Subject: hollow-shaft gimbal motor for our catalogue

We sell camera-rig parts to rental houses and small workshops. We need a large hollow-shaft gimbal motor for heavy camera heads and turntables, and expect to sell 800 a year. The works cost should stay under 300 euros, with tooling repaid in two years.

The camera weighs 4 kg, with its centre of mass up to 100 mm from the centre of the hub face, in any direction. We need 4 N m rated and 8.5 N m peak, and 330 rpm without load, on 36 V and 137 W of rated input from our external driver. The hub must turn without end, smoothly at low speed and without backlash, and swing freely by hand with the power off, because operators balance their rigs that way. Twelve circuits of 2 A must reach the camera throughout. The driver needs the absolute angle in steps of 0.05 degree or finer, by SPI or PWM; it supplies 5 V for this.

Without its leads, the motor may be 135 mm across, 65 mm long and 1.4 kg. Either end face may be bolted to our plates: eight M5 screws on a 70 mm circle, round a 62 mm pilot hole. The camera plate has eight M5 screws on a 36 mm circle and a 26 mm spigot 0.4 mm high. It is wider than the hub and must turn clear of the fixed parts. Some customers will buy the bare motor and need a 20 mm passage through it.

Use is dry, from -10 to 80 °C. Our aluminium plates stay under 80 °C. A workshop must be able to change the angle sensing or the camera circuits with hand tools, without disturbing the bearings.

We have a machine shop, an assembly and winding room and a test bench. Our suppliers cast, mould, print, stamp, forge, cut sheet, cut gears, coat metal and build electronics.

---

**1. What the camera asks of the joint**

With the axis level, the camera's weight gives 4 kg × 9.81 × 0.1 m = 3.9 N m, so the rated 4 N m just holds it. With its mass 100 mm ahead of the hub, the bearings carry the overhang. Their centres lie 18 and 47 mm behind the hub face, 29 mm apart. The front one takes 39.2 N × 147 / 29 = 199 N and the rear one 39.2 N × 118 / 29 = 160 N. Both loads are small beside the bearings' static ratings, over 5 kN in front and 2.5 kN at the rear. Heat, wiring and clearances settle the design more than strength does.

**2. Torque without gears**

A small motor with a 10:1 gearbox would need only 0.4 N m. But its gears have backlash, and its rotor inertia feels 100 times larger at the hub, so the camera wouldn't swing freely. The motor therefore drives the hub directly. There is no brake either.

**3. Magnets outside the winding**

Torque grows with the square of the air-gap diameter. The magnets turn round a 100 mm stator, with a 0.5 mm gap. If the 9 mm deep stator lay outside in the same 109 mm bore, the gap would shrink from about 100 to 90 mm and cost a fifth of the torque. The price is a longer way out for the heat.

The stack is 24.5 mm long. At 4 N m the gap carries 80 N over 7,700 mm², or 10 kPa, which is modest.

**4. Smooth at low speed**

There are 36 teeth and 42 poles. They cog in 252 small steps a turn; 24 poles would give 72 coarser ones. The magnets are 6 mm wide and 1.6 mm thick. The steel ring behind them is 1.8 mm thick: half of a pole's flux, at about 1 T, gives 3 / 1.8 = 1.7 T there. A 1.2 mm ring would saturate.

**5. Turns for 36 V**

Each tooth has 20 turns of 0.475 mm wire, with twelve coils in series per phase, in star. I estimate 0.028 Wb per phase, still to be measured.

- Free speed: 36 / (√3 × 21 × 0.028) = 35 rad/s, or 338 rpm.
- Torque at 3.8 A rms: 1.5 × 21 × 0.028 × 5.37 A = 4.7 N m cold, which leaves some room for warm magnets.
- Peak at 10 A amplitude: 8.8 N m cold.

**6. Getting the heat into the plate**

A phase has 240 turns of 61.4 mm, or 14.7 m and 1.43 ohm. At 3.8 A the winding loses 3 × 3.8² × 1.43 = 62 W cold and about 85 W hot.

The stator sits on an aluminium carrier. Each of the carrier's eight spokes stands on a boss round one of the rear M5 threads, bedded in heat-sink paste, so the heat flows straight into a plate on the rear face. I estimate the winding at 27 K over the rear face. The spokes also close the threads, and have 4 mm of room for the tip of an overlong screw.

**7. A hub that a bearing passes over**

Eight M5 threads on 36 mm need a hub of about 45 mm. It is 44.8 mm, so a 45 x 58 x 7 bearing slides over it and hub and shaft stay one piece. The hub stands 11 mm proud of the front boss, so the camera plate turns clear. At 2 mm, a fixed front plate and its screw heads would have only 5 mm, and an M5 cap head alone takes that. Now they have 14 mm: 5 for the heads, 1 of air and 8 for the plate.

At the rear, a 30 x 42 x 7 bearing leaves room for a 22 mm bore. The magnet bell is screwed to the hub's flange, so torque never passes through the thin rear shaft. Eight M2.5 screws at about 1.2 kN each grip 8 × 1,200 × 0.15 × 0.018 = 26 N m.

**8. Bearings in warm aluminium**

From 20 to 80 °C a 42 mm aluminium seat grows about 0.03 mm more than the steel ring. The 0.01 mm press fit is then gone, so a plate also clamps the rear outer ring. A ring nut holds the rear inner ring.

The front outer ring floats under a wave washer of about 140 N, well above the camera's 39 N pull. An O-ring keeps it from creeping. The front inner ring is bonded. Both bearings have C4 clearance, because the shaft widens their inner rings when warm.

**9. Twelve circuits through the middle**

A 24 mm slip ring behind the motor would make it 88 mm long, which is too much. A 12.5 mm capsule fits inside the bore, in an adapter that the bare motor leaves out. It must be a high-speed kind, rated 1,000 rpm.

Its body turns with the hub, driven by a small bar. A nylon anchor holds its spindle still. Pointed prongs guide the spindle's lugs into a slot from any angle, and the spindle floats so that it isn't forced sideways. The twelve leads lie in a groove under a rubber-cushioned clamp. The three phase leads loop over a carrier spoke through a P-clip, which takes any pull before the solder joints do.

**10. Reading the angle beside the leads**

The leads fill the axis, and their current would disturb a chip there. The chip therefore sits 9 mm off the axis, under the rim of a 20 mm ring magnet. A 14-bit chip gives steps of 360 / 16,384 = 0.022 degree. The off-axis field must be corrected for each motor at calibration. The rear cover has a window for the SPI and PWM plugs.

**11. What 800 a year pays for**

- Housing, covers, carrier, bell, shaft, adapter and magnet holder: 6061, turned and milled from bar. A casting die would save metal, but the bores and seats would still need machining.
- Laminations: 56,000 a year, stamped from 0.35 mm M270-35A. If the die costs 20,000 euros, that is 12.50 a motor over two years, or 0.18 a sheet. This is the one large tool that the cost aim allows.
- Rotor ring: mild steel, turned from tube and zinc plated.
- Ring nut: stainless 303, turned.
- Anchor: glass-filled nylon, turned and milled.
- Retainer, drive bar, lead clamp and cushion: laser cut. Bar and clamp share one blank.
- Bought: bearings, magnets, slip ring (ordered with a slot in its nose and lugs on its spindle), wire, washer, O-ring, grommets, clip and screws. The board is made by an electronics supplier.

**12. Building it against the magnets' pull**

1. Bond and coat the stack, wind it, join the leads and bond it on the carrier.
2. Press in the rear bearing; fit its retainer and the P-clip.
3. Lead the phase wires through the housing's grommet and screw the carrier down in paste.
4. Bond the front bearing on the hub; add bell, steel ring and magnets.
5. Lower the rotor along a mandrel through its empty bore. Without this, the magnets would pull it against the stator.
6. Fit the front cover with washer and O-ring, draw the mandrel and tighten the ring nut from behind.
7. Insert the slip ring in its adapter, then the magnet holder, anchor and lead clamp.
8. Fit the rear cover with its board, and calibrate.

For service, step 8 undone frees the board, and step 7 undone frees the slip ring, once its leads are free and without plugs. The bearings stay shut. Either change means a new calibration.

**13. Check against the brief**

The model that follows doesn't yet have the side exit, the new winding, the thermistors or the bare motor's open rear cover, which are asked for below. The first three hold up its release, and the open rear cover that of the bare motor.

- Size: met, 120 mm across (limit 135) and 64 mm long (limit 65).
- Mass: an estimated 1,260 g of the 1,400 g allowed, with the encoder and the slip ring; met on estimate, to be weighed.
- 4 kg at 100 mm: met for the bearings, by the loads and ratings in section 1; 3.9 N m leaves almost no spare holding torque, so holding it stays open with the rated torque below.
- 4 N m: to be tested, on a rear plate under 80 °C; a front plate cools less, and holding still heats one phase most. The winding's temperature must be worked out for both before release. In still air at 20 °C, a can at 80 °C sheds about 0.04 m² × 12 W/m²K × 60 K = 29 W, which allows only about 2.5 N m for good.
- 8.5 N m and 330 rpm: to be tested; both margins are thin, and the peak is missed when warm. Magnets at 80 °C are about 7% weaker, so 10 A then gives only 8.2 N m. The driver must then give at least 10.5 A, for 8.6 N m. That takes 10.5 × 1.43 × 85 / 62 = 20.6 V of the 36 / √3 = 20.8 V, which leaves nothing for turning. The coils therefore need fewer turns of thicker wire, and so still more current; the measured flux sets the turns, and the buyer must say what peak current the driver gives. The peak loses 1.5 × 10² × 1.43 = 215 W cold and more when warm, so it must be brief; how long it may last has to be worked out with the new winding.
- 137 W: met at standstill. With a hot winding, (137 - 85) / 4 = 13 rad/s, so 4 N m is available only to about 120 rpm.
- Endless turning, no backlash: met by the layout. Smoothness and free swing by hand: to be tested, because of cogging and drag.
- Twelve 2 A circuits: within the slip ring's rating of 2 A each, which its supplier must confirm for all twelve at 80 °C; to be tested hot.
- Angle: met for outputs and supply. The mean step is 0.022 degree; the largest step off the axis, and the accuracy, are to be tested.
- Plates: missed at the rear, where the phase leads need a hole 36.5 mm out. They must leave through the housing's side instead, clear of the turning steel ring; that exit has to be worked out. At the front, met for a fixed plate up to 8 mm thick with M5 cap heads; a thicker one, up to 13 mm, must sink its heads. The buyer must still name the thickness. Both pilots are 61.96 mm and the hub's recess is 26.04 mm, so that parts of nominal size slide on; screws may enter 6 mm at most.
- Passage: 22 mm, met only without the slip ring, encoder and rear cover, and so without the rear pilot. The bare motor needs an open rear cover, with the pilot and a 22 mm hole.
- -10 to 80 °C: to be tested. When hot, the front ring's play lets the hub rock about 0.1 degree. We must ask the buyer whether the camera allows this; if not, the front seat needs a steel liner.
- Service: met for hand tools, with a pin key; calibration needs the driver.
- Works cost: not costed, so the 300 euros aren't shown; pieces, winding and assembly must be priced, and the die quoted, before release. Bar stock, one large die, shared blanks and catalogue parts serve it.

Other trade-offs: there is no temperature sensor, so the driver's current-time limit must protect the winding. It can't tell a plate from still air, where 85 W would overheat the motor. Each phase needs a thermistor, wired to an input on the driver, which must warn before it cuts the current and lets the camera swing. The brief names no such input, so the buyer must be asked about it, and the side exit needs room for the thermistors' leads. There is no seal against water. The front rim's screw holes break into the outer grooves, because the rim is narrow.

design.py (build123d, millimetres) builds the pieces and their assembly, and ends with product, the parts list, where each made piece names the folder of its shop programs. Part 1 of 2:

FILE: design.py
"""120 mm hollow-shaft direct-drive gimbal motor with encoder and slip ring: 42 poles, 36 teeth, 4 N m, 36 V.

Round pieces are built about Z, with z = 0 on the rear mounting face and +Z toward the hub.
Their sections are lists of (diameter, z) corners; a third number is a chamfer at that corner.
"""
import math

from build123d import *


# Threads, by major diameter
PITCH = {2: 0.4, 2.5: 0.45, 3: 0.5, 5: 0.8}
CLEAR = {2: 2.2, 2.5: 2.7, 3: 3.4}
SINK_D = {2: 4.68, 3: 6.92}  # ISO 10642 heads, let in by SUNK
SUNK = 0.1
DRILL_POINT = 118
EDGE, LEAD_IN = 0.2, 0.5
SLIP, BOND, FILM = 0.04, 0.06, 0.03  # on the diameter: play of a spigot, of a bonded seat and of a bonded bearing ring
FLOAT, PRESS = 0.02, 0.01  # play of a bearing ring that slides into place, and interference of one that is pressed

# Housing
OUTER_D, LENGTH, SEAM = 120, 46, 40.5
BEVEL, REAR_FACE_D, BAND_D, RIM_D = 2, 104, 117, 118
RIBS, RIB, RIB_ROOT_D = 6, 1, 113
RIBS_FROM, RIBS_TO = 5.5, 38
WAIST_D, WAIST_FROM, WAIST_TO = 115, RIBS_FROM + 2 * RIBS * RIB, RIBS_TO - 2 * RIBS * RIB
SHALLOW = 0.5  # depth of the groove beside each outermost rib
CAN_D, PILOT_D, PAD, WALL = 109, 42, 6.5, 2.5  # bore, centre bore, thick and thin rear wall
POCKET_D, ISLAND_D, LOBE_D, LOBE_BLEND = 106, 63, 9, 5.5  # lightening pocket round the mounting bosses
MOUNTS, MOUNT_PCD, MOUNT_M = 8, 70, 5
MOUNT_TAP, MOUNT_DRILL = 6.5, 7.7  # the threads of both faces are closed inside; a mounting screw enters 6 at most
RIM_SCREWS, RIM_PCD = 12, 113.5
RIM_TAP, RIM_DRILL = 4.8, 5.6
SMALL_M, SMALL_L, INNER_L = 2.5, 6, 8  # small-headed screws: the short ones hold both covers, the long ones the bell and the bearing retainer
LEAD_R, LEAD_ANGLE = 36.5, 247.5  # grommet of the phase leads, midway between two mounting threads

# Front cover
FRONT_FACE_D, BOSS_D, BOSS_TOP, BOSS_CHAMFER = 105.5, 62 - SLIP, LENGTH + 3, 1  # the boss is the pilot of a 62 hole, at both ends
LIP_D, NOTCH_W, NOTCH_FLOOR = 45.4, 4.5, 42.5
COVER_BACK, SEAT_TOP = 37.5, 47.5  # inner face and the floor of the bearing seat

# Bearings: bore, outside, width, over the inner ring, inside the outer ring
FRONT_BEARING, FRONT_BEARING_Z = (45, 58, 7, 48.6, 54.4), 38.5  # 6809
REAR_BEARING, REAR_BEARING_Z = (30, 42, 7, 33.6, 38.4), 9.5  # 6806
FRONT_JOURNAL, FRONT_SEAT, BEARING_W = FRONT_BEARING[:3]
REAR_JOURNAL, REAR_SEAT = REAR_BEARING[:2]
BALL_D = 3.8
FRONT_BEARING_TOP, REAR_BEARING_TOP = FRONT_BEARING_Z + BEARING_W, REAR_BEARING_Z + BEARING_W
WAVE_D, WAVE_BORE, WAVE_T, WAVES = 57.5, 50.5, 0.6, 4  # 120 N/mm, pressed in by 1.2, and 1.4 short of flat
CORD, GLAND_D, GLAND_W, GLAND_Z = 1.5, 60.4, 2, 41  # an O-ring keeps the floating front outer ring from creeping in its warm seat
RETAINER_D, RETAINER_T, RETAINER_SCREWS, RETAINER_PCD = 56, 2, 6, 49  # clamps the rear outer ring
RETAINER_GAP, RETAINER_TAP, RETAINER_DRILL = 0.2, 6.6, 7.4  # the ring stands proud of the carrier, so that the retainer springs on it

# Hub shaft
HUB_D, HUB_TOP, HUB_BORE = 44.8, BOSS_TOP + 11, 22  # leaves 14 for a fixed front plate and its screw heads
REGISTER_D, REGISTER_FLOOR = 26 + SLIP, HUB_TOP - 0.5
HUB_HOLES, HUB_PCD = 8, 36
HUB_TAP, HUB_DRILL = 7, 8.4
BELL_TAP, BELL_DRILL = 6.8, 7.6  # the bell's screws enter 6 from behind
FLANGE_D, SHAFT_D, SHAFT_END = 48.5, 32, 5.2
NECK_D, NECK_FROM, NECK_TO = 27, 18.5, 34.2
NUT_M, NUT_PITCH = 29, 0.75  # the thread passes freely through the rear bearing
RELIEF_D, RELIEF_FROM, RELIEF_W, TAPER = 27.8, 8.9, 1.3, 0.8  # thread relief, and the taper that leads onto the journal
NUT_D, NUT_T, NUT_LAND_D, NUT_LAND = 36, 4, 33.4, 0.5
NUT_SLOTS, NUT_SLOT_W, NUT_SLOT_DEPTH = 4, 3.2, 1.2
SOCKET_D, SOCKET_THREAD, SOCKET_TOP = 25, 10.6, 11.8  # M25 x 0.75 for the magnet holder, which clamps the adapter's collar
SOCKET_CORE = SOCKET_D - NUT_PITCH

# Stator
TEETH, STATOR_D, YOKE_D, STATOR_BORE, KEY_FLAT = 36, 100, 87, 82, 40.2
TOOTH_W, TIP_FROM, TIP_T, SLOT_MOUTH, SLOT_R = 3.2, 48.7, 0.8, 2, 0.3
SHEETS, SHEET, STACK_Z = 70, 0.35, 7.5  # stacked to its height within 0.2
STACK = SHEETS * SHEET
EPOXY, COIL_FROM, COIL_TO, COIL_T = 0.2, 43.8, 48.4, 1.4  # 20 turns of 0.475 wire in three layers
COIL_END = STACK_Z - EPOXY - COIL_T
SPLICE_R, SPLICE_ANGLE = 46, 290  # where the phase leads leave the coil ends
SLEEVE_W, SLEEVE_ARC, SLEEVE_AT = 2.4, 12.5, 16  # solder sleeves: section, degrees of arc, and degrees from there
SLEEVE_R = (SPLICE_R - SLEEVE_W / 2 - 0.05, SPLICE_R + SLEEVE_W / 2 + 0.05)
CLIP_BORE, CLIP_WALL, CLIP_W, CLIP_TAB, CLIP_REACH, CLIP_ANGLE = 4, 0.8, 5, 1, 6, 270  # P-clip round the phase leads, whose bundle is 4.3 across

# Stator carrier: a spoke stands on each mounting boss, closes its thread and leads the stator's heat into it
CARRIER_D, CARRIER_FLANGE_D, CARRIER_TOP = STATOR_BORE - 0.1, 84, 32.7
CARRIER_CUP_D, CARRIER_WEB, SHOULDER_D, SPIGOT = 78, REAR_BEARING_TOP - RETAINER_GAP, 39, 2
CARRIER_SPOKES = (MOUNTS, 58, 77, 8, 4.5)  # count, inner and outer diameter, spoke, corner radius
CARRIER_SCREWS, CARRIER_PCD, CARRIER_M, CARRIER_TAP, CARRIER_DRILL = 6, 52, 3, 6.5, 7.5
TIP_ROOM_D, TIP_ROOM = 5.5, 4  # room in each spoke for the tip of a mounting screw that is too long
KEY_W, KEY_H, KEY_PLAY = 4, 1.3, 0.2  # slot in the spigot for the anchor's key

# Rotor
POLES, AIR_GAP, MAGNET_T, MAGNET_W, MAGNET_L = 42, 0.5, 1.6, 6, 25
RING_T = 1.8  # the steel behind the magnets carries their flux below saturation
RING_BORE = STATOR_D + 2 * (AIR_GAP + MAGNET_T)
RING_D, RING_END = RING_BORE + 2 * RING_T, STACK_Z - 0.2
BELL_BACK, BELL_TOP, BELL_CUP_D, FINGER, POLE_SLOT_W = 34.7, 36.7, 101.5, 1.5, 6.2
MAGNET_TOP = STACK_Z + MAGNET_L
BELL_SPOKES = (8, 56, 94, 7, 5.5)

# Slip ring, its adapter and the drive bar
FLOOR, OPENING_D = REGISTER_FLOOR - 19, 9
BAR_PCD, BAR_M, BAR_W, BAR_EYE_D = 12, 2, 3, 4.4
BAR_T, BAR_TAP, BAR_DRILL = 0.8, 3.9, 4.6
CAPSULE_D, CAPSULE_L, SPINDLE_D, SPINDLE_END = 12.5, 24, 5, 5.7
LUG_D, LUG_SPAN, LUG_Z = 1.4, 7, 6.6  # two round lugs on the spindle
COLLAR_D, ADAPTER_NECK_D, ADAPTER_ROOM = 24, 16, 34.5
HOLDER_TOP, HOLDER_SLOTS, HOLDER_SLOT_W = 10.3, 2, 2
SENSE_D, SENSE_BORE, SENSE_T, SENSE_Z = 20, 10, 4, 4.6  # the encoder's ring magnet
SENSOR_R = 9  # the angle chip lies 2 under the magnet's rim, in 63 to 83 mT; 2 A in all twelve leads turn its reading by 0.03 degree at most

# Rear cover, encoder board and slip ring anchor
CAP_H, CAP_FACE_D, CAP_ROOM_D, CAP_SPIGOT = 4, 51, 39.6, 1.8
CAP_SCREWS, CAP_PCD, CAP_NOTCH_W, CAP_NOTCH_FLOOR = 6, 55, 6, -1
WINDOW_R = 0.8  # the stepped window for the encoder's plugs
WINDOW_HALF = [(-7.1, 2.1), (-8.7, 2.1), (-8.7, 7.1), (5, 7.1), (5, 4.5), (10.2, 4.5)]
WINDOW = WINDOW_HALF + [(x, -y) for x, y in reversed(WINDOW_HALF)]
BOARD_SCREWS, BOARD_PCD, BOARD_M, POST_D = 3, 24.5, 2, 4
BOARD_D, BOARD_FLAT, BOARD_Z, BOARD_T = 30, 9, 0.5, 1.2
BOARD_TOP = BOARD_Z + BOARD_T
INSERT_D, INSERT_L = 3, 2.5
ANCHOR_D, ANCHOR_BACK, ANCHOR_TOP, KEY_BORE = PILOT_D - 0.4, 2, PAD - SPIGOT, 37.6  # shut in between the spigots of carrier and cover
ROOF_D, ROOF_TOP = SENSE_D + 1.5, SENSE_Z - 0.6  # recess under the turning magnet
WAY_W, WAY_L, WAY_ROOF = 7, 14, BOARD_TOP + 1.6  # groove for the leads, open to the rear; they nest in it 1.4 high
TUBE_D, TUBE_BORE, TUBE_TOP = 7.6, 5.6, 9.8  # the spindle floats by 0.3 each way
FORK_W, FORK_FLOOR, FORK_MOUTH, FORK_ANGLE = 2, 5.4, 7.2, 60  # two crossed slots, whose V mouths leave four pointed prongs
PARTS_WINDOW, PARTS_WINDOW_AT, NUT_ROOM_D = (17.8, 8.5, 2.8), 9.75, 6  # windows for the board's parts and nuts: length, width, corner
CLAMP_R, CLAMP_Z, CLAMP_BOSS_D, CLAMP_BOSS_FROM = 11.7, 1.3, CAP_ROOM_D - 0.6, BOARD_FLAT + 0.3  # the lead clamp, and the boss that it is screwed to
CUSHION = (WAY_W - 0.2, BAR_W, 1)  # rubber between the clamp and the leads, squeezed by two fifths
EXIT_R = 15.2  # grommet of the slip ring's fixed leads
GROMMET_BORE, GROMMET_HOLE, GROMMET_D, GROMMET_LIP, GROMMET_SEAT = 5, 6.5, 9, 1, 9.5  # the outer lip lies flush in its seat

HOUSING_TURN, HUB_TURN = -20.5, -11


def polar(r, angle):
    return r * math.cos(math.radians(angle)), r * math.sin(math.radians(angle))


def circle_of(diameter, count, start=0):
    return [polar(diameter / 2, start + 360 * k / count) for k in range(count)]


MOUNT_HOLES = circle_of(MOUNT_PCD, MOUNTS)
RIM_HOLES = circle_of(RIM_PCD, RIM_SCREWS)
CAP_HOLES = circle_of(CAP_PCD, CAP_SCREWS, 90)
CARRIER_HOLES = circle_of(CARRIER_PCD, CARRIER_SCREWS)
RETAINER_HOLES = circle_of(RETAINER_PCD, RETAINER_SCREWS, CLIP_ANGLE)
BOARD_HOLES = circle_of(BOARD_PCD, BOARD_SCREWS, 90)
LOAD_HOLES = circle_of(HUB_PCD, HUB_HOLES)
BAR_HOLES = circle_of(BAR_PCD, 2)
CLAMP_HOLES, NUT_ROOM = [(CLAMP_R, x) for x, _ in BAR_HOLES], (-BOARD_PCD / 2, 0)
LEAD_HOLE, EXIT_HOLE = polar(LEAD_R, LEAD_ANGLE), (0, -EXIT_R)
RIB_GROOVES = [RIBS_FROM + (2 * k + 1) * RIB for k in range(RIBS)] + [WAIST_TO + 2 * k * RIB for k in range(RIBS)]


def chamfered(corners):
    """The corners of a closed section, with each chamfer opened into its two ends."""
    points = []
    for k, (d, z, *size) in enumerate(corners):
        for other in (corners[k - 1], corners[(k + 1) % len(corners)]) if size else ():
            part = size[0] / math.hypot((other[0] - d) / 2, other[1] - z)
            points.append((d + (other[0] - d) * part, z + (other[1] - z) * part))
        points += [] if size else [(d, z)]
    return points


def section(corners):
    with BuildSketch(Plane.XZ) as sketch:
        Polygon(*[(d / 2, z) for d, z in chamfered(corners)], align=None)
    return sketch.sketch


def band(bore, outside, z0, z1):
    return section([(bore, z0), (outside, z0), (outside, z1), (bore, z1)])


def drill_cone(d):
    return d / 2 / math.tan(math.radians(DRILL_POINT / 2))


def blind_thread(m, tapped, drilled):
    """A tapped hole from z = 0 downward, with its tap drill running on to a point."""
    core = m - PITCH[m]
    with BuildPart() as hole:
        revolve(section([(0, 0), (m, 0), (m, -tapped), (core, -tapped), (core, -drilled), (0, -drilled - drill_cone(core))]), Axis.Z)
    return hole.part


def from_front(z):
    return Plane.XY.offset(z).location


def from_rear(z):
    return Pos(0, 0, z) * Rot(180, 0, 0)


def at(holes, face):
    return [Pos(x, y) * face for x, y in holes]


def lightening_pocket():
    """A ring-shaped pocket that leaves a boss round each mounting thread."""
    with BuildSketch() as island:
        Circle(ISLAND_D / 2)
        with Locations(MOUNT_HOLES):
            Circle(LOBE_D / 2)
        fillet(island.vertices().filter_by(lambda v: abs(math.hypot(v.X, v.Y) - ISLAND_D / 2) < 1e-4), LOBE_BLEND)
    with BuildSketch() as pocket:
        Circle(POCKET_D / 2)
        add(island.sketch, mode=Mode.SUBTRACT)
    return pocket.sketch


def spoke_windows(count, inner, outer, spoke, corner):
    """The windows between straight spokes, of which one lies along +X."""
    with BuildSketch() as windows:
        Circle(outer / 2)
        Circle(inner / 2, mode=Mode.SUBTRACT)
        with PolarLocations(outer / 2, count):
            Rectangle(outer, spoke, mode=Mode.SUBTRACT)
        fillet(windows.vertices(), corner)
    return windows.sketch


def open_notches(pcd, count, width, start=0):
    """Counterbores that open toward the rim."""
    with BuildSketch() as notches:
        with PolarLocations(pcd / 2 + width / 2, count, start):
            SlotCenterToCenter(width, width)
    return notches.sketch


def socket_window():
    with BuildSketch() as window:
        Polygon(*reversed(WINDOW), align=None)
        fillet(window.vertices(), WINDOW_R - 0.01)
    return window.sketch


def stator_slot():
    """Corners of the slot that lies after the tooth on +X; its mouth runs on past the stator's rim."""
    half = 180 / TEETH
    flank = [Vector(x, TOOTH_W / 2).rotate(Axis.Z, -half) for x in (math.sqrt(YOKE_D**2 - TOOTH_W**2) / 2, TIP_FROM)]
    side = [(flank[0].X, flank[0].Y, SLOT_R), (flank[1].X, flank[1].Y, 0), (STATOR_D / 2 - TIP_T, -SLOT_MOUTH / 2, 0), (STATOR_D / 2 + 0.3, -SLOT_MOUTH / 2, 0)]
    corners = side + [(x, -y, r) for x, y, r in reversed(side)]
    return [(*tuple(Vector(x, y).rotate(Axis.Z, half))[:2], r) for x, y, r in corners]


def slot_face():
    with BuildSketch() as slot:
        Polygon(*[corner[:2] for corner in stator_slot()], align=None)
        fillet(slot.vertices().filter_by(lambda v: math.hypot(v.X, v.Y) < COIL_FROM), SLOT_R)
    return slot.sketch


HOUSING = [(PILOT_D, 0, 0.3), (REAR_FACE_D, 0), (BAND_D, BEVEL), (BAND_D, RIBS_FROM), (OUTER_D, RIBS_FROM), (OUTER_D, RIBS_TO), (RIM_D, RIBS_TO),
           (RIM_D, SEAM, EDGE), (CAN_D, SEAM, 0.3), (CAN_D, PAD), (PILOT_D, PAD, LEAD_IN)]


def make_housing():
    with BuildPart() as housing:
        revolve(section(HOUSING), Axis.Z)
        for z in RIB_GROOVES:
            revolve(band(RIB_ROOT_D, OUTER_D, z, z + RIB), Axis.Z, mode=Mode.SUBTRACT)
        revolve(band(WAIST_D, OUTER_D, WAIST_FROM, WAIST_TO), Axis.Z, mode=Mode.SUBTRACT)
        revolve(band(BAND_D - 2 * SHALLOW, OUTER_D, RIBS_FROM - RIB, RIBS_FROM), Axis.Z, mode=Mode.SUBTRACT)
        revolve(band(RIM_D - 2 * SHALLOW, OUTER_D, RIBS_TO, RIBS_TO + RIB), Axis.Z, mode=Mode.SUBTRACT)
        extrude(from_front(WALL) * lightening_pocket(), PAD - WALL, dir=(0, 0, 1), mode=Mode.SUBTRACT)
        with Locations(at(RIM_HOLES, from_front(SEAM))):
            add(blind_thread(SMALL_M, RIM_TAP, RIM_DRILL), mode=Mode.SUBTRACT)
        with Locations(at(MOUNT_HOLES, from_rear(0))):
            CounterSinkHole(MOUNT_M / 2, MOUNT_M / 2 + EDGE, PAD, 90)
        with Locations(at(CAP_HOLES, from_rear(0))):
            Hole(SMALL_M / 2, PAD)
        with Locations(at(CARRIER_HOLES, from_rear(0))):
            CounterSinkHole(CLEAR[CARRIER_M] / 2, SINK_D[CARRIER_M] / 2, PAD, 90)
        with Locations(at([LEAD_HOLE], from_rear(0))):
            CounterBoreHole(GROMMET_HOLE / 2, GROMMET_SEAT / 2, GROMMET_LIP, PAD)
    return housing.part


FRONT_COVER = [(LIP_D, BOSS_TOP, EDGE), (BOSS_D, BOSS_TOP, BOSS_CHAMFER), (BOSS_D, LENGTH), (FRONT_FACE_D, LENGTH), (RIM_D, LENGTH - BEVEL), (RIM_D, SEAM, EDGE),
               (CAN_D - SLIP, SEAM), (CAN_D - SLIP, COVER_BACK, 0.3), (FRONT_SEAT + FLOAT, COVER_BACK, LEAD_IN), (FRONT_SEAT + FLOAT, SEAT_TOP), (LIP_D, SEAT_TOP, 0.3)]


def make_front_cover():
    with BuildPart() as cover:
        revolve(section(FRONT_COVER), Axis.Z)
        revolve(band(FRONT_SEAT, GLAND_D, GLAND_Z, GLAND_Z + GLAND_W), Axis.Z, mode=Mode.SUBTRACT)
        extrude(from_front(COVER_BACK) * lightening_pocket(), LENGTH - WALL - COVER_BACK, dir=(0, 0, 1), mode=Mode.SUBTRACT)
        extrude(from_front(NOTCH_FLOOR) * open_notches(RIM_PCD, RIM_SCREWS, NOTCH_W), LENGTH - NOTCH_FLOOR, dir=(0, 0, 1), mode=Mode.SUBTRACT)
        with Locations(at(RIM_HOLES, from_front(NOTCH_FLOOR))):
            Hole(CLEAR[SMALL_M] / 2, NOTCH_FLOOR - COVER_BACK)
        with Locations(at(MOUNT_HOLES, from_front(LENGTH))):
            CounterSinkHole(MOUNT_M / 2, MOUNT_M / 2 + EDGE, MOUNT_TAP, 90)
            Hole((MOUNT_M - PITCH[MOUNT_M]) / 2, MOUNT_DRILL)
    return cover.part


REAR_COVER = [(0, -CAP_H), (CAP_FACE_D, -CAP_H), (BOSS_D, BEVEL - CAP_H), (BOSS_D, 0, EDGE), (PILOT_D - SLIP, 0), (PILOT_D - SLIP, CAP_SPIGOT, 0.3),
              (CAP_ROOM_D, CAP_SPIGOT, EDGE), (CAP_ROOM_D, BOARD_Z), (0, BOARD_Z)]


def make_rear_cover():
    with BuildPart() as cover:
        revolve(section(REAR_COVER), Axis.Z)
        with BuildSketch(Plane.XY.offset(WALL - CAP_H)):
            Circle(CAP_ROOM_D / 2)
            with Locations(BOARD_HOLES):
                Circle(POST_D / 2, mode=Mode.SUBTRACT)
        extrude(amount=CAP_H, mode=Mode.SUBTRACT)
        extrude(from_front(-CAP_H) * socket_window(), CAP_H + BOARD_Z, dir=(0, 0, 1), mode=Mode.SUBTRACT)
        chamfer(cover.faces().sort_by(Axis.Z)[0].inner_wires()[0].edges(), EDGE)
        extrude(from_front(CAP_NOTCH_FLOOR) * open_notches(CAP_PCD, CAP_SCREWS, CAP_NOTCH_W, 90), CAP_H, dir=(0, 0, -1), mode=Mode.SUBTRACT)
        with Locations(CAP_HOLES):
            Hole(CLEAR[SMALL_M] / 2, CAP_H)
        with Locations(at(BOARD_HOLES, from_rear(-CAP_H))):
            CounterSinkHole(CLEAR[BOARD_M] / 2, SINK_D[BOARD_M] / 2, CAP_H + BOARD_Z, 90)
        with Locations(at([EXIT_HOLE], from_rear(-CAP_H))):
            CounterBoreHole(GROMMET_HOLE / 2, GROMMET_SEAT / 2, GROMMET_LIP, CAP_H)
    return cover.part


JOURNAL_TOP = FRONT_BEARING_TOP + 0.3
HUB_SHAFT = [(SOCKET_D, SHAFT_END), (NUT_M, SHAFT_END, LEAD_IN), (NUT_M, RELIEF_FROM + RELIEF_W), (REAR_JOURNAL - FLOAT, RELIEF_FROM + RELIEF_W + TAPER),
             (REAR_JOURNAL - FLOAT, REAR_BEARING_TOP), (SHAFT_D - SLIP, REAR_BEARING_TOP, EDGE), (SHAFT_D - SLIP, BELL_TOP),
             (FLANGE_D, BELL_TOP, EDGE), (FLANGE_D, FRONT_BEARING_Z, EDGE), (FRONT_JOURNAL - FILM, FRONT_BEARING_Z), (FRONT_JOURNAL - FILM, JOURNAL_TOP),
             (HUB_D, JOURNAL_TOP + LEAD_IN), (HUB_D, HUB_TOP, 0.3), (REGISTER_D, HUB_TOP, EDGE), (REGISTER_D, REGISTER_FLOOR), (HUB_BORE, REGISTER_FLOOR, 0.3),
             (HUB_BORE, SOCKET_TOP, 0.3), (SOCKET_CORE, SOCKET_TOP), (SOCKET_CORE, SOCKET_THREAD), (SOCKET_D, SOCKET_THREAD)]


def make_hub_shaft():
    with BuildPart() as hub:
        revolve(section(HUB_SHAFT), Axis.Z)
        revolve(band(NECK_D, SHAFT_D, NECK_FROM, NECK_TO), Axis.Z, mode=Mode.SUBTRACT)
        revolve(band(RELIEF_D, SHAFT_D, RELIEF_FROM, RELIEF_FROM + RELIEF_W), Axis.Z, mode=Mode.SUBTRACT)
        with Locations(at(LOAD_HOLES, from_front(HUB_TOP))):
            add(blind_thread(MOUNT_M, HUB_TAP, HUB_DRILL), mode=Mode.SUBTRACT)
            CounterSinkHole(MOUNT_M / 2, MOUNT_M / 2 + EDGE, HUB_TAP, 90)
        with Locations(at(LOAD_HOLES, from_rear(BELL_TOP))):
            add(blind_thread(SMALL_M, BELL_TAP, BELL_DRILL), mode=Mode.SUBTRACT)
    return hub.part


CARRIER = [(SHOULDER_D, PAD - SPIGOT, EDGE), (PILOT_D - SLIP, PAD - SPIGOT, 0.3), (PILOT_D - SLIP, PAD), (CARRIER_FLANGE_D, PAD, EDGE), (CARRIER_FLANGE_D, STACK_Z, EDGE),
           (CARRIER_D, STACK_Z), (CARRIER_D, CARRIER_TOP, LEAD_IN), (CARRIER_CUP_D, CARRIER_TOP, EDGE), (CARRIER_CUP_D, CARRIER_WEB),
           (REAR_SEAT - PRESS, CARRIER_WEB, LEAD_IN), (REAR_SEAT - PRESS, REAR_BEARING_Z), (SHOULDER_D, REAR_BEARING_Z, EDGE)]
CARRIER_FLAT = KEY_FLAT - 0.05


def make_stator_carrier():
    with BuildPart() as carrier:
        revolve(section(CARRIER), Axis.Z)
        extrude(spoke_windows(*CARRIER_SPOKES), CARRIER_WEB, dir=(0, 0, 1), mode=Mode.SUBTRACT)
        with Locations((CARRIER_FLAT, 0, STACK_Z)):
            Box(CARRIER_D, CARRIER_D, CARRIER_TOP, align=(Align.MIN, Align.CENTER, Align.MIN), mode=Mode.SUBTRACT)
        with Locations((0, 0, PAD - SPIGOT)):
            Box(KEY_W, PILOT_D, KEY_H, align=(Align.CENTER, Align.MIN, Align.MIN), mode=Mode.SUBTRACT)
        with Locations(at(MOUNT_HOLES, from_rear(PAD))):
            Hole(TIP_ROOM_D / 2, TIP_ROOM)
        with Locations(at(CARRIER_HOLES, from_rear(PAD))):
            add(blind_thread(CARRIER_M, CARRIER_TAP, CARRIER_DRILL), mode=Mode.SUBTRACT)
        with Locations(at(RETAINER_HOLES, from_front(CARRIER_WEB))):
            add(blind_thread(SMALL_M, RETAINER_TAP, RETAINER_DRILL), mode=Mode.SUBTRACT)
    return carrier.part


def make_bearing_retainer():
    with BuildPart() as retainer:
        revolve(band(SHOULDER_D, RETAINER_D, 0, RETAINER_T), Axis.Z)
        with Locations(RETAINER_HOLES):
            Hole(CLEAR[SMALL_M] / 2, RETAINER_T)
    return retainer.part


CLIP_AXIS = CLIP_BORE / 2 + CLIP_WALL


def make_lead_clip():
    with BuildPart() as clip:
        with BuildSketch(Plane.XZ):
            with Locations((CLIP_REACH, 0)):
                Rectangle(CLIP_REACH + CLIP_W / 2, CLIP_TAB, align=(Align.MAX, Align.MIN))
            with Locations((CLIP_REACH, CLIP_AXIS)):
                Circle(CLIP_AXIS)
                Circle(CLIP_BORE / 2, mode=Mode.SUBTRACT)
        extrude(amount=CLIP_W / 2, both=True)
        Hole(CLEAR[SMALL_M] / 2, CLIP_TAB)
    return clip.part


def lamination_face():
    with BuildSketch() as bore:
        Circle(STATOR_BORE / 2)
        split(bisect_by=Plane.YZ.offset(KEY_FLAT), keep=Keep.BOTTOM)
    with BuildSketch() as face:
        Circle(STATOR_D / 2)
        add(bore.sketch, mode=Mode.SUBTRACT)
        with PolarLocations(0, TEETH):
            add(slot_face(), mode=Mode.SUBTRACT)
    return face.sketch


def make_lamination():
    with BuildPart() as lamination:
        extrude(lamination_face(), SHEET, dir=(0, 0, 1))
    return lamination.part


def make_slot_insulation():
    """Epoxy fused on the slots' walls and the stack's end faces."""
    with BuildSketch() as room:
        add(slot_face())
        offset(amount=-EPOXY, kind=Kind.INTERSECTION)
    with BuildSketch() as ends:
        Circle(STATOR_D / 2 - TIP_T / 2)
        Circle(CARRIER_FLANGE_D / 2 + EDGE, mode=Mode.SUBTRACT)
        with PolarLocations(0, TEETH):
            add(room.sketch, mode=Mode.SUBTRACT)
    with BuildPart() as insulation:
        extrude(from_front(-EPOXY) * ends.sketch, STACK + 2 * EPOXY, dir=(0, 0, 1))
        extrude(lamination_face(), STACK, dir=(0, 0, 1), mode=Mode.SUBTRACT)
    return insulation.part


def make_coil():
    with BuildPart() as coil:
        with BuildSketch(Plane.YZ.offset(COIL_FROM)):
            with Locations((0, STACK_Z + STACK / 2)):
                RectangleRounded(TOOTH_W + 2 * (EPOXY + COIL_T), STACK + 2 * (EPOXY + COIL_T), COIL_T)
                Rectangle(TOOTH_W + 2 * EPOXY, STACK + 2 * EPOXY, mode=Mode.SUBTRACT)
        extrude(amount=COIL_TO - COIL_FROM)
    return coil.part


def make_solder_sleeve():
    with BuildPart() as sleeve:
        with BuildSketch(Plane.XZ.rotated((0, 0, -SLEEVE_ARC / 2))):
            with Locations((SPLICE_R, 0)):
                RectangleRounded(SLEEVE_W, SLEEVE_W, 0.6)
        revolve(axis=Axis.Z, revolution_arc=SLEEVE_ARC)
    return sleeve.part


BELL = [(SHAFT_D, BELL_TOP, 0.3), (RING_D, BELL_TOP, 0.3), (RING_D, BELL_BACK, EDGE), (RING_BORE - BOND, BELL_BACK), (RING_BORE - BOND, MAGNET_TOP - FINGER, 0.3),
        (BELL_CUP_D, MAGNET_TOP - FINGER, EDGE), (BELL_CUP_D, BELL_BACK), (SHAFT_D, BELL_BACK, EDGE)]


def make_rotor_bell():
    with BuildPart() as bell:
        revolve(section(BELL), Axis.Z)
        extrude(spoke_windows(*BELL_SPOKES), BELL_TOP, dir=(0, 0, 1), mode=Mode.SUBTRACT)
        with BuildSketch(Plane.XY.offset(MAGNET_TOP)):  # the fingers between these slots space and drive the magnets
            with PolarLocations((BELL_CUP_D + RING_BORE) / 4, POLES):
                Rectangle(2 * MAGNET_T, POLE_SLOT_W)
        extrude(amount=-FINGER, mode=Mode.SUBTRACT)
        with Locations(at(LOAD_HOLES, from_front(BELL_TOP))):
            Hole(CLEAR[SMALL_M] / 2, BELL_TOP - BELL_BACK)
    return bell.part


ROTOR_RING = [(RING_BORE, BELL_BACK, 0.3), (RING_D, BELL_BACK, EDGE), (RING_D, RING_END, EDGE), (RING_BORE, RING_END, 0.3)]


def make_rotor_ring():
    with BuildPart() as ring:
        revolve(section(ROTOR_RING), Axis.Z)
    return ring.part


def make_magnet():
    with BuildPart() as magnet:
        with BuildSketch(Plane.XY.offset(STACK_Z)):
            Circle((RING_BORE - BOND) / 2)
            Circle(STATOR_D / 2 + AIR_GAP, mode=Mode.SUBTRACT)
            Rectangle(RING_D, MAGNET_W, align=(Align.MIN, Align.CENTER), mode=Mode.INTERSECT)
        extrude(amount=MAGNET_L)
    return magnet.part


NUT_BACK = REAR_BEARING_Z - NUT_T
RING_NUT = [(NUT_M, REAR_BEARING_Z), (NUT_LAND_D, REAR_BEARING_Z), (NUT_D, REAR_BEARING_Z - NUT_LAND), (NUT_D, NUT_BACK, 0.3), (NUT_M, NUT_BACK)]


def make_ring_nut():
    with BuildPart() as nut:
        revolve(section(RING_NUT), Axis.Z)
        with BuildSketch(Plane.XY.offset(NUT_BACK)):  # for a toothed socket
            with PolarLocations(NUT_M / 2, NUT_SLOTS):
                Rectangle(NUT_D / 2, NUT_SLOT_W)
        extrude(amount=NUT_SLOT_DEPTH, mode=Mode.SUBTRACT)
    return nut.part


CAPSULE_BORE = CAPSULE_D + 0.1
ADAPTER = [(OPENING_D, FLOOR, EDGE), (HUB_BORE - SLIP, FLOOR, 0.3), (HUB_BORE - SLIP, SOCKET_TOP), (COLLAR_D, SOCKET_TOP, EDGE), (COLLAR_D, HOLDER_TOP, EDGE),
           (CAPSULE_BORE, HOLDER_TOP, LEAD_IN), (CAPSULE_BORE, ADAPTER_ROOM), (OPENING_D, ADAPTER_ROOM, 0.3)]
ADAPTER_NECK = (SOCKET_TOP + 3, ADAPTER_ROOM - 1.5)


def make_slip_ring_adapter():
    with BuildPart() as adapter:
        revolve(section(ADAPTER), Axis.Z)
        revolve(band(ADAPTER_NECK_D, HUB_BORE, *ADAPTER_NECK), Axis.Z, mode=Mode.SUBTRACT)
        with Locations(at(BAR_HOLES, from_front(FLOOR))):
            add(blind_thread(BAR_M, BAR_TAP, BAR_DRILL), mode=Mode.SUBTRACT)
    return adapter.part


def drive_bar_outline():
    with BuildSketch() as outline:
        Rectangle(BAR_PCD, BAR_W)
        with Locations(BAR_HOLES):
            Circle(BAR_EYE_D / 2)
        fillet(outline.vertices().filter_by(lambda v: abs(v.X) < BAR_PCD / 2), 1)
    return outline.sketch


def make_drive_bar():
    with BuildPart() as bar:
        extrude(drive_bar_outline(), BAR_T, dir=(0, 0, 1))
        with Locations(BAR_HOLES):
            Hole(CLEAR[BAR_M] / 2, BAR_T)
    return bar.part


SENSE_TOP = SENSE_Z + SENSE_T
MAGNET_HOLDER = [(SENSE_D + BOND, SHAFT_END, 0.3), (SOCKET_D, SHAFT_END, LEAD_IN), (SOCKET_D, HOLDER_TOP, LEAD_IN), (SENSE_BORE, HOLDER_TOP, EDGE),
                 (SENSE_BORE, SENSE_TOP, EDGE), (SENSE_D + BOND, SENSE_TOP)]


def make_magnet_holder():
    with BuildPart() as holder:
        revolve(section(MAGNET_HOLDER), Axis.Z)
        with BuildSketch(Plane.XY.offset(SHAFT_END)):  # for a hollow pin key, which passes over the leads
            with PolarLocations(SENSE_D / 2, HOLDER_SLOTS):
                Rectangle(SOCKET_D / 2, HOLDER_SLOT_W)
        extrude(amount=NUT_SLOT_DEPTH, mode=Mode.SUBTRACT)
    return holder.part


FUNNEL_D, KEY_TOP = TUBE_BORE + 2 * (ROOF_TOP - CLAMP_Z), ANCHOR_TOP + KEY_H - 0.3
FORK_APEX = FORK_MOUTH - FORK_W / 2 / math.tan(math.radians(FORK_ANGLE / 2))
ANCHOR = [(FUNNEL_D, CLAMP_Z), (CLAMP_BOSS_D, CLAMP_Z), (CLAMP_BOSS_D, ANCHOR_BACK), (ANCHOR_D, ANCHOR_BACK, EDGE), (ANCHOR_D, ANCHOR_TOP), (ROOF_D, ANCHOR_TOP),
          (ROOF_D, ROOF_TOP), (TUBE_D, ROOF_TOP), (TUBE_D, TUBE_TOP), (TUBE_BORE, TUBE_TOP), (TUBE_BORE, ROOF_TOP)]


def anchor_key():
    with BuildSketch() as key:
        Circle(ANCHOR_D / 2)
        Circle(KEY_BORE / 2, mode=Mode.SUBTRACT)
        Rectangle(ANCHOR_D, KEY_W - KEY_PLAY, align=(Align.MAX, Align.CENTER), mode=Mode.INTERSECT)
    return key.sketch


def lead_way():
    with BuildSketch() as way:
        with Locations((WAY_L / 2, 0)):
            SlotCenterToCenter(WAY_L, WAY_W)
    return way.sketch


def parts_windows():
    with BuildSketch() as windows:
        with GridLocations(0, 2 * PARTS_WINDOW_AT, 1, 2):
            RectangleRounded(*PARTS_WINDOW)
    return windows.sketch


def fork_slot(across):
    mouth = (TUBE_TOP - FORK_APEX) * math.tan(math.radians(FORK_ANGLE / 2))
    flank = [(FORK_W / 2, FORK_FLOOR), (FORK_W / 2, FORK_MOUTH), (mouth, TUBE_TOP)]
    with BuildSketch(across) as slot:
        Polygon(*flank, *[(-x, z) for x, z in reversed(flank)], align=None)
    return slot.sketch


def make_slip_ring_anchor():
    """Holds the slip ring's spindle still, roofs its leads against the turning magnet, and carries their clamp. The leads run along +X."""
    with BuildPart() as anchor:
        revolve(section(ANCHOR), Axis.Z)
        extrude(from_front(ANCHOR_TOP) * anchor_key(), KEY_TOP - ANCHOR_TOP, dir=(0, 0, 1))
        with Locations((CLAMP_BOSS_FROM, 0, 0)):
            Box(ANCHOR_D, ANCHOR_D, ANCHOR_BACK, align=(Align.MAX, Align.CENTER, Align.MIN), mode=Mode.SUBTRACT)
        extrude(lead_way(), WAY_ROOF, dir=(0, 0, 1), mode=Mode.SUBTRACT)
        extrude(parts_windows(), ANCHOR_TOP, dir=(0, 0, 1), mode=Mode.SUBTRACT)
        for across in (Plane.XZ, Plane.YZ):
            extrude(fork_slot(across), TUBE_D, both=True, mode=Mode.SUBTRACT)
        with Locations(CLAMP_HOLES):
            Hole(INSERT_D / 2, ANCHOR_TOP)
        with Locations(NUT_ROOM):
            Hole(NUT_ROOM_D / 2, ANCHOR_TOP)
    return anchor.part


def cushion_outline():
    with BuildSketch() as outline:
        RectangleRounded(*CUSHION[:2], LEAD_IN)
    return outline.sketch


def make_clamp_cushion():
    with BuildPart() as cushion:
        extrude(cushion_outline(), CUSHION[2], dir=(0, 0, 1))
    return cushion.part


def make_insert():
    with BuildPart() as insert:
        revolve(band(BOARD_M, INSERT_D, -INSERT_L, 0), Axis.Z)
    return insert.part


def make_encoder_board():
    with BuildPart() as board:
        with BuildSketch():
            Circle(BOARD_D / 2)
            with Locations((0, -BOARD_FLAT)):
                Rectangle(BOARD_D, BOARD_D, align=(Align.CENTER, Align.MAX), mode=Mode.SUBTRACT)
            with Locations(BOARD_HOLES):
                Circle(CLEAR[BOARD_M] / 2, mode=Mode.SUBTRACT)
        extrude(amount=BOARD_T)
    return board.part


def make_encoder_magnet():
    with BuildPart() as magnet:
        revolve(section([(SENSE_BORE, SENSE_Z, EDGE), (SENSE_D, SENSE_Z, EDGE), (SENSE_D, SENSE_TOP, 0.3), (SENSE_BORE, SENSE_TOP, EDGE)]), Axis.Z)
    return magnet.part


CAPSULE_TOP, NOSE_TOP = HOLDER_TOP + CAPSULE_L, FLOOR + 0.5


def make_slip_ring_body():
    with BuildPart() as body:
        revolve(section([(SPINDLE_D + 0.2, HOLDER_TOP), (CAPSULE_D, HOLDER_TOP, 0.3), (CAPSULE_D, CAPSULE_TOP, LEAD_IN), (OPENING_D - 0.2, CAPSULE_TOP),
                         (OPENING_D - 0.2, NOSE_TOP, 0.3), (0, NOSE_TOP), (0, CAPSULE_TOP - 2), (SPINDLE_D + 0.2, CAPSULE_TOP - 2)]), Axis.Z)
        with BuildSketch(Plane.XY.offset(FLOOR - 0.2)):  # the drive bar lies in this slot
            Rectangle(CAPSULE_D, BAR_W + 0.3)
        extrude(amount=BAR_T, mode=Mode.SUBTRACT)
    return body.part


def make_slip_ring_spindle():
    with BuildPart() as spindle:
        revolve(section([(0, SPINDLE_END), (SPINDLE_D, SPINDLE_END, 0.1), (SPINDLE_D, CAPSULE_TOP - 2.1), (0, CAPSULE_TOP - 2.1)]), Axis.Z)
        with Locations((0, 0, LUG_Z)):
            Cylinder(LUG_D / 2, LUG_SPAN, rotation=(0, 90, 0))
    return spindle.part


def make_inner_ring(bore, outside, width, land, shoulder):
    with BuildPart() as ring:
        revolve(section([(bore, 0, 0.3), (land, 0), (land, width), (bore, width, 0.3)]), Axis.Z)
        with Locations((0, 0, width / 2)):
            Torus((bore + outside) / 4, BALL_D / 2 + 0.02, mode=Mode.SUBTRACT)
    return ring.part


def make_outer_ring(bore, outside, width, land, shoulder):
    with BuildPart() as ring:
        revolve(section([(shoulder, 0), (outside, 0, 0.3), (outside, width, 0.3), (shoulder, width)]), Axis.Z)
        revolve(band(land + 0.2, shoulder, 0.3, width - 0.3), Axis.Z)
        with Locations((0, 0, width / 2)):
            Torus((bore + outside) / 4, BALL_D / 2)
    return ring.part


def make_wave_washer():
    rise = SEAT_TOP - FRONT_BEARING_TOP - WAVE_T
    angles = range(0, 360, 45 // WAVES - 1)
    with BuildPart() as washer:
        rims = [Edge.make_spline([(*polar(d / 2, a), rise * math.sin(math.radians(WAVES * a / 2)) ** 2) for a in angles], periodic=True) for d in (WAVE_BORE, WAVE_D)]
        extrude(Face.make_surface_from_curves(*rims), WAVE_T, dir=(0, 0, 1))
    return washer.part


def make_o_ring():
    with BuildPart() as ring:
        Torus((FRONT_SEAT + CORD) / 2, CORD / 2)
    return ring.part


def make_grommet():
    with BuildPart() as grommet:
        revolve(section([(GROMMET_BORE, 0, 1), (GROMMET_D, 0, 0.7), (GROMMET_D, WALL + GROMMET_LIP, 0.7), (GROMMET_BORE, WALL + GROMMET_LIP, 1)]), Axis.Z)
        revolve(band(GROMMET_HOLE, GROMMET_D, GROMMET_LIP, WALL), Axis.Z, mode=Mode.SUBTRACT)
    return grommet.part


def make_cap_screw(m, length, head_d, head_h, key, flutes=0):
    with BuildPart() as screw:
        revolve(section([(0, -length), (m, -length, 0.12 * m), (m, 0), (head_d, 0), (head_d, head_h, 0.1 * m), (0, head_h)]), Axis.Z)
        with BuildSketch(Plane.XY.offset(head_h)):
            RegularPolygon(key / 2, 6, major_radius=False)
        extrude(amount=-0.55 * head_h, mode=Mode.SUBTRACT)
        if flutes:
            with BuildSketch(Plane.XY.offset(head_h)):  # the head's straight knurl
                with PolarLocations(head_d / 2, flutes):
                    RegularPolygon(0.12, 4)
            extrude(amount=-0.75 * head_h, mode=Mode.SUBTRACT)
    return screw.part


def make_pan_screw(m, length):
    with BuildPart() as screw:
        revolve(section([(0, -length), (m, -length, 0.12 * m), (m, 0), (2 * m, 0), (2 * m, 0.35 * m), (1.2 * m, 0.8 * m), (0, 0.8 * m)]), Axis.Z)
        with BuildSketch(Plane.XY.offset(0.8 * m)):
            Rectangle(m, m / 4)
            Rectangle(m / 4, m)
        extrude(amount=-m / 2, mode=Mode.SUBTRACT)
    return screw.part


def make_nut(m, across_flats, height):
    with BuildPart() as nut:
        with BuildSketch():
            RegularPolygon(across_flats / 2, 6, major_radius=False)
            Circle(m / 2, mode=Mode.SUBTRACT)
        extrude(amount=height)
    return nut.part


def make_countersunk_screw(m, length, key):
    with BuildPart() as screw:
        revolve(section([(0, -length), (m, -length, 0.1 * m), (m, -0.62 * m), (2.24 * m, 0), (0, 0)]), Axis.Z)
        with BuildSketch():
            RegularPolygon(key / 2, 6, major_radius=False)
        extrude(amount=-0.44 * m, mode=Mode.SUBTRACT)
    return screw.part


CENTRE = Pos(0, 0, OUTER_D / 2) * Rot(90, 0, 0)
FIXED, TURNING = CENTRE * Rot(0, 0, HOUSING_TURN), CENTRE * Rot(0, 0, HUB_TURN)
ANCHORED = FIXED * Rot(0, 0, -90)
CLAMP = ANCHORED * Pos(CLAMP_R, 0, CLAMP_Z) * Rot(0, 0, 90)
CLIP = FIXED * Rot(0, 0, CLIP_ANGLE) * Pos(RETAINER_PCD / 2, 0, REAR_BEARING_TOP + RETAINER_T)
FRONT, REAR = [0, -1, 0], [0, 1, 0]

# Winding: coils 1 to 36 lie in the order AabBCcaABbcC, twelve in series in each phase, in star
COIL_ANGLES = [SPLICE_ANGLE + (k - 2) * 360 / TEETH for k in range(TEETH)]
PHASES = [[first + 6 * (k // 2) + k % 2 for k in range(TEETH // 3)] for first in (0, 4, 8)]
SLEEVES = [(SLEEVE_R[0], SPLICE_ANGLE - SLEEVE_AT), (SLEEVE_R[1], SPLICE_ANGLE + SLEEVE_AT), (SLEEVE_R[0], SPLICE_ANGLE + SLEEVE_AT), (SLEEVE_R[0], SPLICE_ANGLE - 50)]  # U, V, W, star
SLEEVE_COILS = [(1, 2), (4, 5), (4, 5), (34,)]
SLEEVE_Z = COIL_END - SLEEVE_W / 2
LINK_D, LINK_R, LINK_Z = 0.5, 43, (7, 6.5, 6, 5.5)  # wire between the coils, at one level for each phase, clear of the carrier's flange
PHASE_LEAD_D, THIN_LEAD_D = 2, 0.8
COLOURS = ["#d0203a", "#e9a3b8", "#a98ad0", "#35b56a", "#f0d830", "#f08a24", "#2f74d0", "#9a9aa2", "#f4f4f4", "#18181a", "#8fc0f0", "#8a4a36"]

# Where the loose leads lie, in the product's frame; each bundle spreads between two courses
FRONT_COURSES = ([(-4, -58, 55), (-6, -73, 42), (-17, -90, 28), (-36, -108, 14), (-61, -128, 6), (-96, -146, 2), (-128, -146, 1)],
                 [(1, -58, 54), (0, -74, 39), (-12, -94, 22), (-30, -114, 10), (-56, -132, 3), (-92, -138, 1), (-125, -102, 1)])
STRAY_COURSE = [(2, -58, 55), (2, -74, 39), (-6, -94, 20), (-22, -116, 6), (-48, -148, 1), (-80, -168, 1), (-128, -158, 1)]
REAR_COURSES = ([(-20, 20, 50), (-55, 30, 43), (-86, 42, 25), (-117, 54, 9)], [(-17, 19, 41), (-49, 28, 31), (-84, 38, 16), (-117, 48, 1)])
PHASE_COURSES = {"#18181a": [(-48, 16, 24), (-77, 12, 16), (-104, -4, 8), (-113, -14, 2)],
                 "#e0302a": [(-40, 16, 16), (-71, 12, 5), (-97, -2, 2), (-111, -10, 1)],
                 "#f4f4f4": [(-47, 19, 24), (-76, 15, 15), (-99, 1, 4), (-111, -7, 3)]}


def stop(place, point, way):
    """A point of a cable and its direction there, from a piece's frame into the product's."""
    where = (place * Pos(*point)).position
    return where, ((place * Pos(Vector(*point) + Vector(*way))).position - where).normalized()


def round_stop(r, angle, z, outward, onward, up=0):
    return stop(FIXED * Rot(0, 0, angle), (r, 0, z), (outward, onward, up))


def flowing(stops, course):
    """The stops, and on from the last of them smoothly through the points of a course."""
    points = [stops[-1][0], *map(Vector, course), Vector(course[-1])]
    return stops + [(here, ((here - before).normalized() + (after - here) / max((after - here).length, 1)).normalized()) for before, here, after in zip(points, points[1:], points[2:])]


def between(courses, share):
    return [tuple(a + (b - a) * share for a, b in zip(p, q)) for p, q in zip(*courses)]


def cable(body, d, finish, stops):
    return {"d": d, "finish": finish, "through": [[body, [round(v, 2) for v in where], [round(v, 3) for v in way]] for where, way in stops]}


def link_run(first, last, level):
    """A wire's run round the ring of links, from one angle to another."""
    way, steps = math.copysign(1, last - first), math.ceil(abs(last - first) / 25)
    return [round_stop(LINK_R, first + (last - first) * k / steps, LINK_Z[level], 0, way) for k in range(steps + 1)]


def leaving_coil(angle, way):
    return round_stop(COIL_FROM, angle, COIL_END + 0.3, -1, way)


def entering_coil(angle, way):
    return round_stop(COIL_FROM, angle, COIL_END + 0.3, 1, way)


def sleeve_end(number, side, way, aside=0):
    r, angle = SLEEVES[number]
    return round_stop(r + aside, angle + side * SLEEVE_ARC / 2, SLEEVE_Z, 0, way)


def winding_wires():
    """The wire from coil to coil, from each phase's sleeve to its first coil, and from its last coil to the star point."""
    angle = lambda coil: COIL_ANGLES[0] + coil * 360 / TEETH
    wires = [[leaving_coil(angle(a), 1), *link_run(angle(a) + 4, angle(b) - 4, level), entering_coil(angle(b), 1)]
             for level, coils in enumerate(PHASES) for a, b in zip(coils, coils[1:])]
    wires += [[sleeve_end(0, -1, -1), round_stop(SLEEVE_R[0], angle(0) - 4, COIL_END + 0.8, 0, 0, 1)],
              [sleeve_end(2, 1, 1), round_stop(SLEEVE_R[0], angle(4) + 4, COIL_END + 0.8, 0, 0, 1)],
              [sleeve_end(1, 1, 1), round_stop(SLEEVE_R[1], angle(6), SLEEVE_Z, 0, 1), round_stop(SLEEVE_R[1], angle(8), COIL_END, 0, 1, 0.4)],
              [round_stop(SLEEVE_R[0], angle(31), COIL_END, 0, 1, -0.6), sleeve_end(3, -1, 1)],
              [round_stop(SLEEVE_R[0] + 0.6, angle(35), COIL_END, 0, -1, -0.6), sleeve_end(3, 1, -1, 0.6)],
              [leaving_coil(angle(39), -1), *link_run(angle(39) - 5, angle(35), 3), sleeve_end(3, 1, -1, -0.6)]]
    return [cable("housing", LINK_D, "copper", wire) for wire in wires]


def phase_leads():
    """From their sleeves under the carrier's rim, up through one window, through the clip over a spoke, and straight down the next window into the grommet."""
    leads, bend, rim, low = [], 3 * PHASE_LEAD_D, CARRIER_SPOKES[2] / 2, WALL + 0.6 * PHASE_LEAD_D
    entry, mouth = FIXED * Rot(0, 0, SPLICE_ANGLE), FIXED * Rot(0, 0, LEAD_ANGLE) * Pos(LEAD_R, 0)
    for number, (colour, course) in enumerate(PHASE_COURSES.items()):
        side, lane = math.copysign(1, SLEEVES[number][1] - SPLICE_ANGLE), (number - 1) * PHASE_LEAD_D
        across, up = polar(PHASE_LEAD_D / math.sqrt(3), 120 * number - 90)
        stops = flowing([sleeve_end(number, -side, -side), stop(entry, (rim, lane, low), (-1, 0, 0)), stop(entry, (rim - bend - 0.5, lane, low + bend + 0.5), (0, 0, 1)),
                         *[stop(CLIP, (CLIP_REACH + across, y, CLIP_AXIS + up), (0, -1, 0)) for y in (CLIP_W / 2, -CLIP_W / 2)],
                         stop(mouth, (across - 0.7, -up, PAD + 4), (0.15, 0, -1)), *[stop(mouth, (across, -up, z), (0, 0, -1)) for z in (WALL, -3)]], course)
        end, way = stops[-1]
        leads += [cable("housing", PHASE_LEAD_D, colour + " rubber", stops), cable("housing", 1.2, "tin", [(end, way), (end + Vector(way.X, way.Y) * 4, way)])]
    return leads

def slip_ring_leads():
    """Two rows of six at each end: beside the drive bar at the hub; at the rear through the anchor's tube, nested in its groove under the clamp, and out by the grommet."""
    leads, bend = [], 3 * THIN_LEAD_D + 0.1
    pitch = (WAY_W - THIN_LEAD_D) / (len(COLOURS) - 1)
    for k, colour in enumerate(COLOURS):
        row, x = k // 6, (k % 6 - 2.5) * THIN_LEAD_D
        y = (2 * row - 1) * (BAR_W / 2 + 1)
        course = STRAY_COURSE if k == len(COLOURS) - 1 else between(FRONT_COURSES, k / (len(COLOURS) - 2))
        leads.append(cable("rotor", THIN_LEAD_D, colour + " plastic", flowing([stop(TURNING, (x, y, z), (0, 0, 1)) for z in (NOSE_TOP, NOSE_TOP + 4)], course)))
        y, nested = (0.5 - row) * THIN_LEAD_D, (2 * (k % 6) + row - 5.5) * pitch
        z = WAY_ROOF - THIN_LEAD_D / 2 - (1 - row) * math.sqrt(THIN_LEAD_D**2 - pitch**2)
        first, last = SPINDLE_END - z, bend + row * THIN_LEAD_D
        inside = [((x, y, SPINDLE_END), (0, 0, -1)), (((x + nested) / 2, y - first, z), (0, -1, 0)), ((nested, -WAY_L / 2, z), (0, -1, 0)),
                  ((nested, y - EXIT_R + last, z), (0, -1, 0)), ((x, y - EXIT_R, z - last - 0.3), (0, 0, -1)), ((x, y - EXIT_R, -CAP_H - 1), (0, 0, -1))]
        leads.append(cable("housing", THIN_LEAD_D, colour + " plastic", flowing([stop(FIXED, *s) for s in inside], between(REAR_COURSES, k / (len(COLOURS) - 1)))))
    return leads


def copies(name, count):
    return [f"{name}-{k + 1}" for k in range(count)]


def thread(m, holes, z0, z1, male=False):
    return [{"male": male, "d": m, "pitch": PITCH.get(m, NUT_PITCH), "from": [x, y, z0], "to": [x, y, z1]} for x, y in holes]


def put(names, side, travel):
    return {"put": [names] if isinstance(names, str) else names, "from": side, "travel": travel}


def on(d, z):
    """A point on a turned face, clear of the holes."""
    return [*polar(d / 2, 15), z]


def fit(d, z, size, **more):
    return {"at": on(d, z), "size": size, **more}


def plane(d, z):
    return {"at": on(d, z), "place": 0.05}


def drawing(face, register, *features):
    """A turned piece's tolerances: the face that it seats on and the register that centres it are its datums."""
    return {"general": "ISO 2768-mK", "datums": [face, register["at"]], "features": [register, *features]}


if __name__ == "__main__":
    lamination, coil, sleeve, magnet, grommet = make_lamination(), make_coil(), make_solder_sleeve(), make_magnet(), make_grommet()
    cover_screw, inner_screw = make_cap_screw(SMALL_M, SMALL_L, 3.8, 2.2, 2, flutes=24), make_cap_screw(SMALL_M, INNER_L, 3.8, 2.2, 2)
    bar, bar_screw = make_drive_bar(), make_cap_screw(BAR_M, 4, 3.8, 2, 1.5)
    carrier_screw = make_countersunk_screw(CARRIER_M, 12, 2)
    board_screw, board_nut = make_countersunk_screw(BOARD_M, 8, 1.3), make_nut(BOARD_M, 4, 1.6)
    clamp_screw, insert = make_pan_screw(BAR_M, 3), make_insert()
    assembly = Compound(children=[
        FIXED * make_housing(),  # Housing-1
        FIXED * make_front_cover(),  # Front cover-1
        FIXED * make_rear_cover(),  # Rear cover-1
        FIXED * make_stator_carrier(),  # Stator carrier-1
        *[FIXED * Pos(0, 0, STACK_Z + k * SHEET) * lamination for k in range(SHEETS)],  # Stator lamination
        FIXED * Pos(0, 0, STACK_Z) * make_slot_insulation(),  # Slot insulation-1
        *[FIXED * Rot(0, 0, angle) * coil for angle in COIL_ANGLES],  # Stator coil
        *[FIXED * Rot(0, 0, angle) * Pos(r - SPLICE_R, 0, SLEEVE_Z) * sleeve for r, angle in SLEEVES],  # Solder sleeve
        FIXED * Pos(*LEAD_HOLE) * grommet,  # Grommet-1
        FIXED * Pos(*EXIT_HOLE, -CAP_H) * grommet,  # Grommet-2
        FIXED * Pos(0, 0, BOARD_Z) * make_encoder_board(),  # Encoder board-1
        *[FIXED * place * board_nut for place in at(BOARD_HOLES, from_front(BOARD_TOP))],  # Board nut
        ANCHORED * make_slip_ring_anchor(),  # Slip ring anchor-1
        *[ANCHORED * place * insert for place in at(CLAMP_HOLES, from_rear(CLAMP_Z))],  # Anchor insert
        CLAMP * from_rear(0) * bar,  # Lead clamp-1
        CLAMP * make_clamp_cushion(),  # Clamp cushion-1
        *[CLAMP * place * clamp_screw for place in at(BAR_HOLES, from_rear(-BAR_T))],  # Clamp screw
        ANCHORED * make_slip_ring_spindle(),  # Slip ring spindle-1
        FIXED * Pos(0, 0, FRONT_BEARING_Z) * make_outer_ring(*FRONT_BEARING),  # Front bearing outer ring-1
        FIXED * Pos(0, 0, FRONT_BEARING_TOP) * make_wave_washer(),  # Wave washer-1
        FIXED * Pos(0, 0, GLAND_Z + GLAND_W / 2) * make_o_ring(),  # Bearing O-ring-1
        FIXED * Pos(0, 0, REAR_BEARING_Z) * make_outer_ring(*REAR_BEARING),  # Rear bearing outer ring-1
        FIXED * Pos(0, 0, REAR_BEARING_TOP) * make_bearing_retainer(),  # Bearing retainer-1
        CLIP * make_lead_clip(),  # Phase lead clip-1
        CLIP * Pos(0, 0, CLIP_TAB) * inner_screw,  # Retainer screw-1
        *[FIXED * place * inner_screw for place in at(RETAINER_HOLES[1:], from_front(REAR_BEARING_TOP + RETAINER_T))],  # Retainer screw
        *[FIXED * place * cover_screw for place in at(RIM_HOLES, from_front(NOTCH_FLOOR)) + at(CAP_HOLES, from_rear(CAP_NOTCH_FLOOR))],  # Cover screw
        *[FIXED * place * carrier_screw for place in at(CARRIER_HOLES, from_rear(SUNK))],  # Carrier screw
        *[FIXED * place * board_screw for place in at(BOARD_HOLES, from_rear(SUNK - CAP_H))],  # Board screw
        TURNING * make_hub_shaft(),  # Hub shaft-1
        TURNING * make_rotor_bell(),  # Rotor bell-1
        TURNING * make_rotor_ring(),  # Rotor ring-1
        *[TURNING * Rot(0, 0, 360 * k / POLES) * magnet for k in range(POLES)],  # Rotor magnet
        *[TURNING * place * inner_screw for place in at(LOAD_HOLES, from_rear(BELL_BACK))],  # Bell screw
        TURNING * Pos(0, 0, FRONT_BEARING_Z) * make_inner_ring(*FRONT_BEARING),  # Front bearing inner ring-1
        TURNING * Pos(0, 0, REAR_BEARING_Z) * make_inner_ring(*REAR_BEARING),  # Rear bearing inner ring-1
        TURNING * make_ring_nut(),  # Ring nut-1
        TURNING * make_slip_ring_adapter(),  # Slip ring adapter-1
        TURNING * make_slip_ring_body(),  # Slip ring body-1
        TURNING * make_magnet_holder(),  # Magnet holder-1
        TURNING * make_encoder_magnet(),  # Encoder magnet-1
        TURNING * Pos(0, 0, FLOOR) * bar,  # Drive bar-1
        *[TURNING * place * bar_screw for place in at(BAR_HOLES, from_front(FLOOR + BAR_T))],  # Bar screw
    ])

    ALUMINIUM, BLACK, ON_AXIS = "aluminium 6061-T6", "#2a2a32 anodised aluminium", [(0, 0)]
    # The slip ring is of the kind with ball bearings and fibre brushes, and is ordered with a slot in its nose and lugs on its spindle
    SLIP_RING = "high-speed capsule slip ring 12.5 x 24, 12 circuits 2 A, 1000 rpm"
    # Neither inner ring is pressed on. At 80 C the aluminium shaft widens the front raceway by 0.025 and the rear one by 0.013, where C4 leaves 0.030 and 0.023 at the least.
    BEARING_6809, BEARING_6806 = "ball bearing 6809-2Z C4 45 x 58 x 7", "ball bearing 6806-2Z C4 30 x 42 x 7"
    COVER_SCREW, INNER_SCREW = ({"bought": f"socket cap screw M2.5x{length} with small head 3.8 x 2.2, 10.9, thread lock", "material": "steel", "finish": finish, "grams": grams,
                                 "threads": thread(SMALL_M, ON_AXIS, 0, -length, male=True)} for length, finish, grams in ((SMALL_L, "blackened steel", 0.35), (INNER_L, "steel", 0.4)))
    sheets, coils, magnets = copies("Stator lamination", SHEETS), copies("Stator coil", TEETH), copies("Rotor magnet", POLES)
